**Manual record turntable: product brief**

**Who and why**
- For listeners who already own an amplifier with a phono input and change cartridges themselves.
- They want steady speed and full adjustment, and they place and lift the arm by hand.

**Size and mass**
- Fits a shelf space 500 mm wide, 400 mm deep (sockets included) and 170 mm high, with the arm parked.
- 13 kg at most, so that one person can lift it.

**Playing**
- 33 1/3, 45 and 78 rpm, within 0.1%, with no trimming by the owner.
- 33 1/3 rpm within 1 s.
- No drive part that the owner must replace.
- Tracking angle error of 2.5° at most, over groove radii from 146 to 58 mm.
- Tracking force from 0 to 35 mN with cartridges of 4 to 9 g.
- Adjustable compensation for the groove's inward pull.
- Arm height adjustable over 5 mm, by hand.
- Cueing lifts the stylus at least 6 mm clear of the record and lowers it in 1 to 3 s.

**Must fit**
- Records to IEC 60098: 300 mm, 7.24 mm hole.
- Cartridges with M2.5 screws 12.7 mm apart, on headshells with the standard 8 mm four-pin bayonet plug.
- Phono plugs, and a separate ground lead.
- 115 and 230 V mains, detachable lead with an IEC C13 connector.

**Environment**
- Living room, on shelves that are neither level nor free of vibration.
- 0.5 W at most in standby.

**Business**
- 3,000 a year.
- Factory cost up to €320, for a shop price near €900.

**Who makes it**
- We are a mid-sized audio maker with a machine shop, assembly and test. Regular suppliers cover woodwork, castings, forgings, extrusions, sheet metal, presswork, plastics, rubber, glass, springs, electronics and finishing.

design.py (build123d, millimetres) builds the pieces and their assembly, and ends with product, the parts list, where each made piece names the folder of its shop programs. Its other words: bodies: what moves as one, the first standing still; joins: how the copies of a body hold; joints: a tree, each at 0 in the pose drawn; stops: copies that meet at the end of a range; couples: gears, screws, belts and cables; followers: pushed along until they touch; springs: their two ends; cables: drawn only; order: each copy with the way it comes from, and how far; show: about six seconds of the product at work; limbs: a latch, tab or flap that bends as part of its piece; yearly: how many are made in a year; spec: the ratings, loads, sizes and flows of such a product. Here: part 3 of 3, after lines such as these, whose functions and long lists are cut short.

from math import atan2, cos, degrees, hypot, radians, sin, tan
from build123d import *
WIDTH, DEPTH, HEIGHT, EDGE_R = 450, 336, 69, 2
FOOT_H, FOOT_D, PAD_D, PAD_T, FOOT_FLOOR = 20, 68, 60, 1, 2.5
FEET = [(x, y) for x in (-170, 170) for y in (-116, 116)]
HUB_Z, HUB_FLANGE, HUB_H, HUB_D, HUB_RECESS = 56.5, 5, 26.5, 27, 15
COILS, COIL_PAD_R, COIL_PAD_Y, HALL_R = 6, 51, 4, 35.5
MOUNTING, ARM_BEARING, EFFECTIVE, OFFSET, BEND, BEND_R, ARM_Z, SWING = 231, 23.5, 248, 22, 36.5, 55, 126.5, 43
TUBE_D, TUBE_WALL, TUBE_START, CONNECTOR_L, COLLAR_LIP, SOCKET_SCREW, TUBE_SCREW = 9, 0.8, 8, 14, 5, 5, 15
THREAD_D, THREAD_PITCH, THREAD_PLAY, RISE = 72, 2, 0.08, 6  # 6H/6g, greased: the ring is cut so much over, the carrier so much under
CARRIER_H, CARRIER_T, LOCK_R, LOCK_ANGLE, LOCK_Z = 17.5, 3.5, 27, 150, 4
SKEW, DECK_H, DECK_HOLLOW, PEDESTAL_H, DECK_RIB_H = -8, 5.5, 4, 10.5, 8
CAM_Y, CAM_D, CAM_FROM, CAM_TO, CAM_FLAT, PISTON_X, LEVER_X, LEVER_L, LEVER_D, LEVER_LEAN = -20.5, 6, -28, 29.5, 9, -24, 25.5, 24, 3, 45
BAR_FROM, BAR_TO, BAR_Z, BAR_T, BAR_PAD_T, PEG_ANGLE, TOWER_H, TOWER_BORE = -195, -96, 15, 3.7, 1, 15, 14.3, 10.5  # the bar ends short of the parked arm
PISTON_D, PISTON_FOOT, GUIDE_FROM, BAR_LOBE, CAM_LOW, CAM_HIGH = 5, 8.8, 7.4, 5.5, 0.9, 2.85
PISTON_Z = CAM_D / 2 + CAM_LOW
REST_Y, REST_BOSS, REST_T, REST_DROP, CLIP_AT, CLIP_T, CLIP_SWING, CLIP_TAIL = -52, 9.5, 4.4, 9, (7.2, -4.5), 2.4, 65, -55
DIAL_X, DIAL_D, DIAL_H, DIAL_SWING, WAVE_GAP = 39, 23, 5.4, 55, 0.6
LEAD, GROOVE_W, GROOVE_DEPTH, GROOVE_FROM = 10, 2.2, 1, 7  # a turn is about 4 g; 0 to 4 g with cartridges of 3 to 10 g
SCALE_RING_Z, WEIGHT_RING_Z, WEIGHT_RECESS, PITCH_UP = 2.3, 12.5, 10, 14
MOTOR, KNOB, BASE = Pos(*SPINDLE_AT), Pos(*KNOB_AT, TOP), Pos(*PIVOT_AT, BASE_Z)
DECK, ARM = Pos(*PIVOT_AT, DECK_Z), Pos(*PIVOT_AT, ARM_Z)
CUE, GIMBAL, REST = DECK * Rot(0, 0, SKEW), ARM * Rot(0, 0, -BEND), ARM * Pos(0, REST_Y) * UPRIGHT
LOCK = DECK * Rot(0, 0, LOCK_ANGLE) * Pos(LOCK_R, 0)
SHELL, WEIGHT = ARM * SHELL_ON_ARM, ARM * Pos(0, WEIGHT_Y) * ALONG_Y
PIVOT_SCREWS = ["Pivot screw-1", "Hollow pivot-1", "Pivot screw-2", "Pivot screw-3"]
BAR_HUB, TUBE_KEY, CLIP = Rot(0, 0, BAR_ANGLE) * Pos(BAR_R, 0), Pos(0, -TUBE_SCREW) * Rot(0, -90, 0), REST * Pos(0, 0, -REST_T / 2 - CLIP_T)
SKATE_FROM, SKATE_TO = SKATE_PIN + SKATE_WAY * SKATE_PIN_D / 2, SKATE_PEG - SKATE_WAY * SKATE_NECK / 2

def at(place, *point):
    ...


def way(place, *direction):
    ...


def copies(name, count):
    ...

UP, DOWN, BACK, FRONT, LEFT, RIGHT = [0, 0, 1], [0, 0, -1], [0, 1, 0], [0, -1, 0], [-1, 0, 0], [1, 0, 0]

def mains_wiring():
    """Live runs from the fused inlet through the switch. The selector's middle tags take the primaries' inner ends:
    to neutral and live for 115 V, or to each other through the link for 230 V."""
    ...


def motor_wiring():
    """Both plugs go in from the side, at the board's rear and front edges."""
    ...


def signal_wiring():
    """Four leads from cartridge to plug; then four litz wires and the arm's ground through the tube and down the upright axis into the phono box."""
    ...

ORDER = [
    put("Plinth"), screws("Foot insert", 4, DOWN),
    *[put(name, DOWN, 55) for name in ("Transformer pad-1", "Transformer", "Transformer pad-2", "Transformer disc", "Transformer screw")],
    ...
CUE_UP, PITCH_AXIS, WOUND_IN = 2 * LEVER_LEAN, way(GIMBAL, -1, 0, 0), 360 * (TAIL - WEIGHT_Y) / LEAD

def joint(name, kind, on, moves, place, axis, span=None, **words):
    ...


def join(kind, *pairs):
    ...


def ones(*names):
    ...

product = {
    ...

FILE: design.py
    "joins": [
        *join("press", ("Bearing sleeve", "Bearing housing"), ("Lower sleeve", "Bearing housing"),
              ("Rotor hub", "Spindle"), ("Platter bush", "Platter"), ("Knob", "Switch shaft"),
              ("Skate pin", "Gimbal ring"), ("Weight pin", "Counterweight"), ("Stylus", "Cartridge can"), ("Block sleeve", "Pivot block"), ("Deck sleeve", "Carrier")),
        *join("glue", ("Rotor magnet", "Rotor cup"), ("Tacho magnet", "Rotor cup"), ("Buffer", "Arm frame"), ("Lift pad", "Lift bar"),
              ("Arm rest", "Rest post"), ("Rest post", "Arm deck"),
              ("Arm tube", "Pivot block"), ("Weight stub", "Pivot block"), ("Cartridge can", "Cartridge"),
              *[(f"Outer race-{k}", "Gimbal ring" if k < 3 else "Pivot block") for k in range(1, 5)],  # retaining compound: a press would pinch them
              *zip(copies("Inner race", 4), PIVOT_SCREWS),
              *[(c, "Motor board") for c in copies("Stator coil", COILS)],  # their leads are soldered to its pads as well
              *[(f"{n}-{k}", f"Foot shell-{k}") for n in ("Isolator", "Foot pad") for k in range(1, 5)]),
        *join("overmould", *[(f"Isolator-{k}", f"Foot stud-{k}") for k in range(1, 5)]),
        *join("snap", ("Mains switch", "Rear panel")),
        *join("rests", ("Platter bush", "Spindle"), ("Mat", "Platter"))],  # the bush wedges on the taper, which drives it, and lifts off
    "joints": [
        joint("spin", "hinge", "plinth", "rotor", MOTOR * Pos(0, 0, HUB_Z), DOWN),  # the coils' field turns it; the bay's ceiling, 1.5 over the cup, keeps it in
        joint("speed", "hinge", "plinth", "knob", KNOB, DOWN, [0, 90], holds_by=ones("Switch shaft", "Speed switch")),
        joint("ring", "hinge", "plinth", "ring", BASE, DOWN, [0, 360 * RISE / THREAD_PITCH], after={"lock": 180}),
        joint("height", "slide", "plinth", "carrier", DECK, UP, [0, RISE], after={"lock": 180}, holds_by=ones("Lock screw", "Guide post")),
        joint("lock", "screw", "carrier", "lock", LOCK * Pos(0, 0, LOCK_Z), way(LOCK, 1, 0, 0), [0, 5000], pitch=0.5, comes_out=True),
        joint("clip", "hinge", "carrier", "clip", REST * Pos(*CLIP_AT), BACK, [0, CLIP_SWING], holds_by=ones("Clip washer", "Rest clip")),
        joint("cue", "hinge", "carrier", "cam", CUE * Pos(0, CAM_Y, CAM_D / 2), way(CUE, 1, 0, 0), [0, CUE_UP], holds_by=ones("Lift piston", "Cue cam")),
        joint("lift", "slide", "carrier", "bar", CUE * Pos(PISTON_X, CAM_Y, TOWER_BORE), UP, [0, CAM_D / 2 - CAM_LOW]),
        joint("skate", "hinge", "carrier", "dial", CUE * Pos(DIAL_X, 0, DECK_H), UP, [-DIAL_SWING, DIAL_SWING], holds_by=ones("Dial washer", "Skate dial")),
        joint("swing", "hinge", "carrier", "gimbal", ARM, DOWN, [0, SWING], after={"clip": CLIP_SWING, "cue": CUE_UP}, holds_by="hand"),
        joint("tilt", "hinge", "gimbal", "arm", ARM, PITCH_AXIS, [0, PITCH_UP], after={"clip": CLIP_SWING}, holds_by="hand"),
        # The weight's pin runs in the stub's helical groove; the O-ring is a brake and seals nothing
        joint("tracking", "screw", "arm", "weight", WEIGHT, BACK, [WOUND_IN, 1250], pitch=LEAD, comes_out=True, holds_by=ones("Weight O-ring", "Weight stub")),
        *[joint(f"level {k}", "screw", "plinth", f"foot {k}", Pos(*place, FOOT_H), DOWN, [0, 4400], pitch=1, comes_out=True, lifted=True) for k, place in enumerate(FEET, 1)],
        joint("zero", "hinge", "weight", "scale", WEIGHT, BACK, holds_by=ones("Scale O-ring", "Scale ring"))],
    "stops": [{"joint": name, "at": value, "between": ones(a, b)} for name, value, a, b in (
        ("height", 0, "Carrier", "Arm base"), ("height", RISE, "Arm deck", "Guide post"), ("cue", 0, "Cue lever", "Arm deck"), ("cue", CUE_UP, "Cue lever", "Arm deck"),
        ("clip", 0, "Rest clip", "Arm tube"), ("clip", CLIP_SWING, "Rest clip", "Arm rest"), ("skate", -DIAL_SWING, "Skate dial", "Arm deck"),
        ("skate", DIAL_SWING, "Skate dial", "Arm deck"), ("swing", 0, "Arm tube", "Arm rest"), ("swing", SWING, "Gimbal ring", "Buffer"),
        ("tilt", 0, "Arm tube", "Arm rest"), ("tilt", PITCH_UP, "Pivot block", "Gimbal ring"), ("tracking", WOUND_IN, "Counterweight", "Pivot block"))],
    "couples": [{"follows": "height", "drive": "ring", "ratio": THREAD_PITCH / 360, "between": ones("Carrier", "Height ring")}],
    "followers": [{"joint": "lift", "between": ones("Lift piston", "Cue cam"), "toward": -1},
                  {"joint": "tilt", "between": ones("Arm tube", "Lift pad", "Arm rest"), "toward": -1},
                  {"joint": "hook", "between": ["hook", "Arm tube-1"], "toward": -1}],
    "limbs": [{"name": "hook", "of": "Rest clip-1", "box": [[-TUBE_D, -TUBE_D / 2, -1], [2, TUBE_D, CLIP_T + 1]],
               "at": at(CLIP, 2, TUBE_D / 2 + 0.4, CLIP_T / 2), "axis": BACK, "range": [0, 6]}],
    "springs": [{"copy": "Lift spring-1", "from": ["bar", at(CUE, PISTON_X, CAM_Y, PISTON_Z + 1)], "to": ["carrier", at(CUE, PISTON_X, CAM_Y, TOWER_BORE)]},
                {"copy": "Skate spring-1", "from": ["gimbal", list(SKATE_FROM)], "to": ["dial", list(SKATE_TO)]}],
    "cables": mains_wiring() + motor_wiring() + signal_wiring(),
    "order": ORDER,
    "show": [{"move": {"clip": CLIP_SWING, "speed": 30}, "seconds": 0.7}, {"move": {"cue": CUE_UP, "spin": 140}, "seconds": 0.7, "steady": True},
             {"move": {"swing": 21, "spin": 420}, "seconds": 1.4, "steady": True}, {"move": {"cue": 0, "spin": 620}, "seconds": 1, "steady": True},
             {"move": {"swing": 36, "spin": 1120}, "seconds": 2.5, "steady": True}],
    "spec": {"size": [WIDTH, None, None], "grams": 11000, "volts": 230, "watts": 14},
}
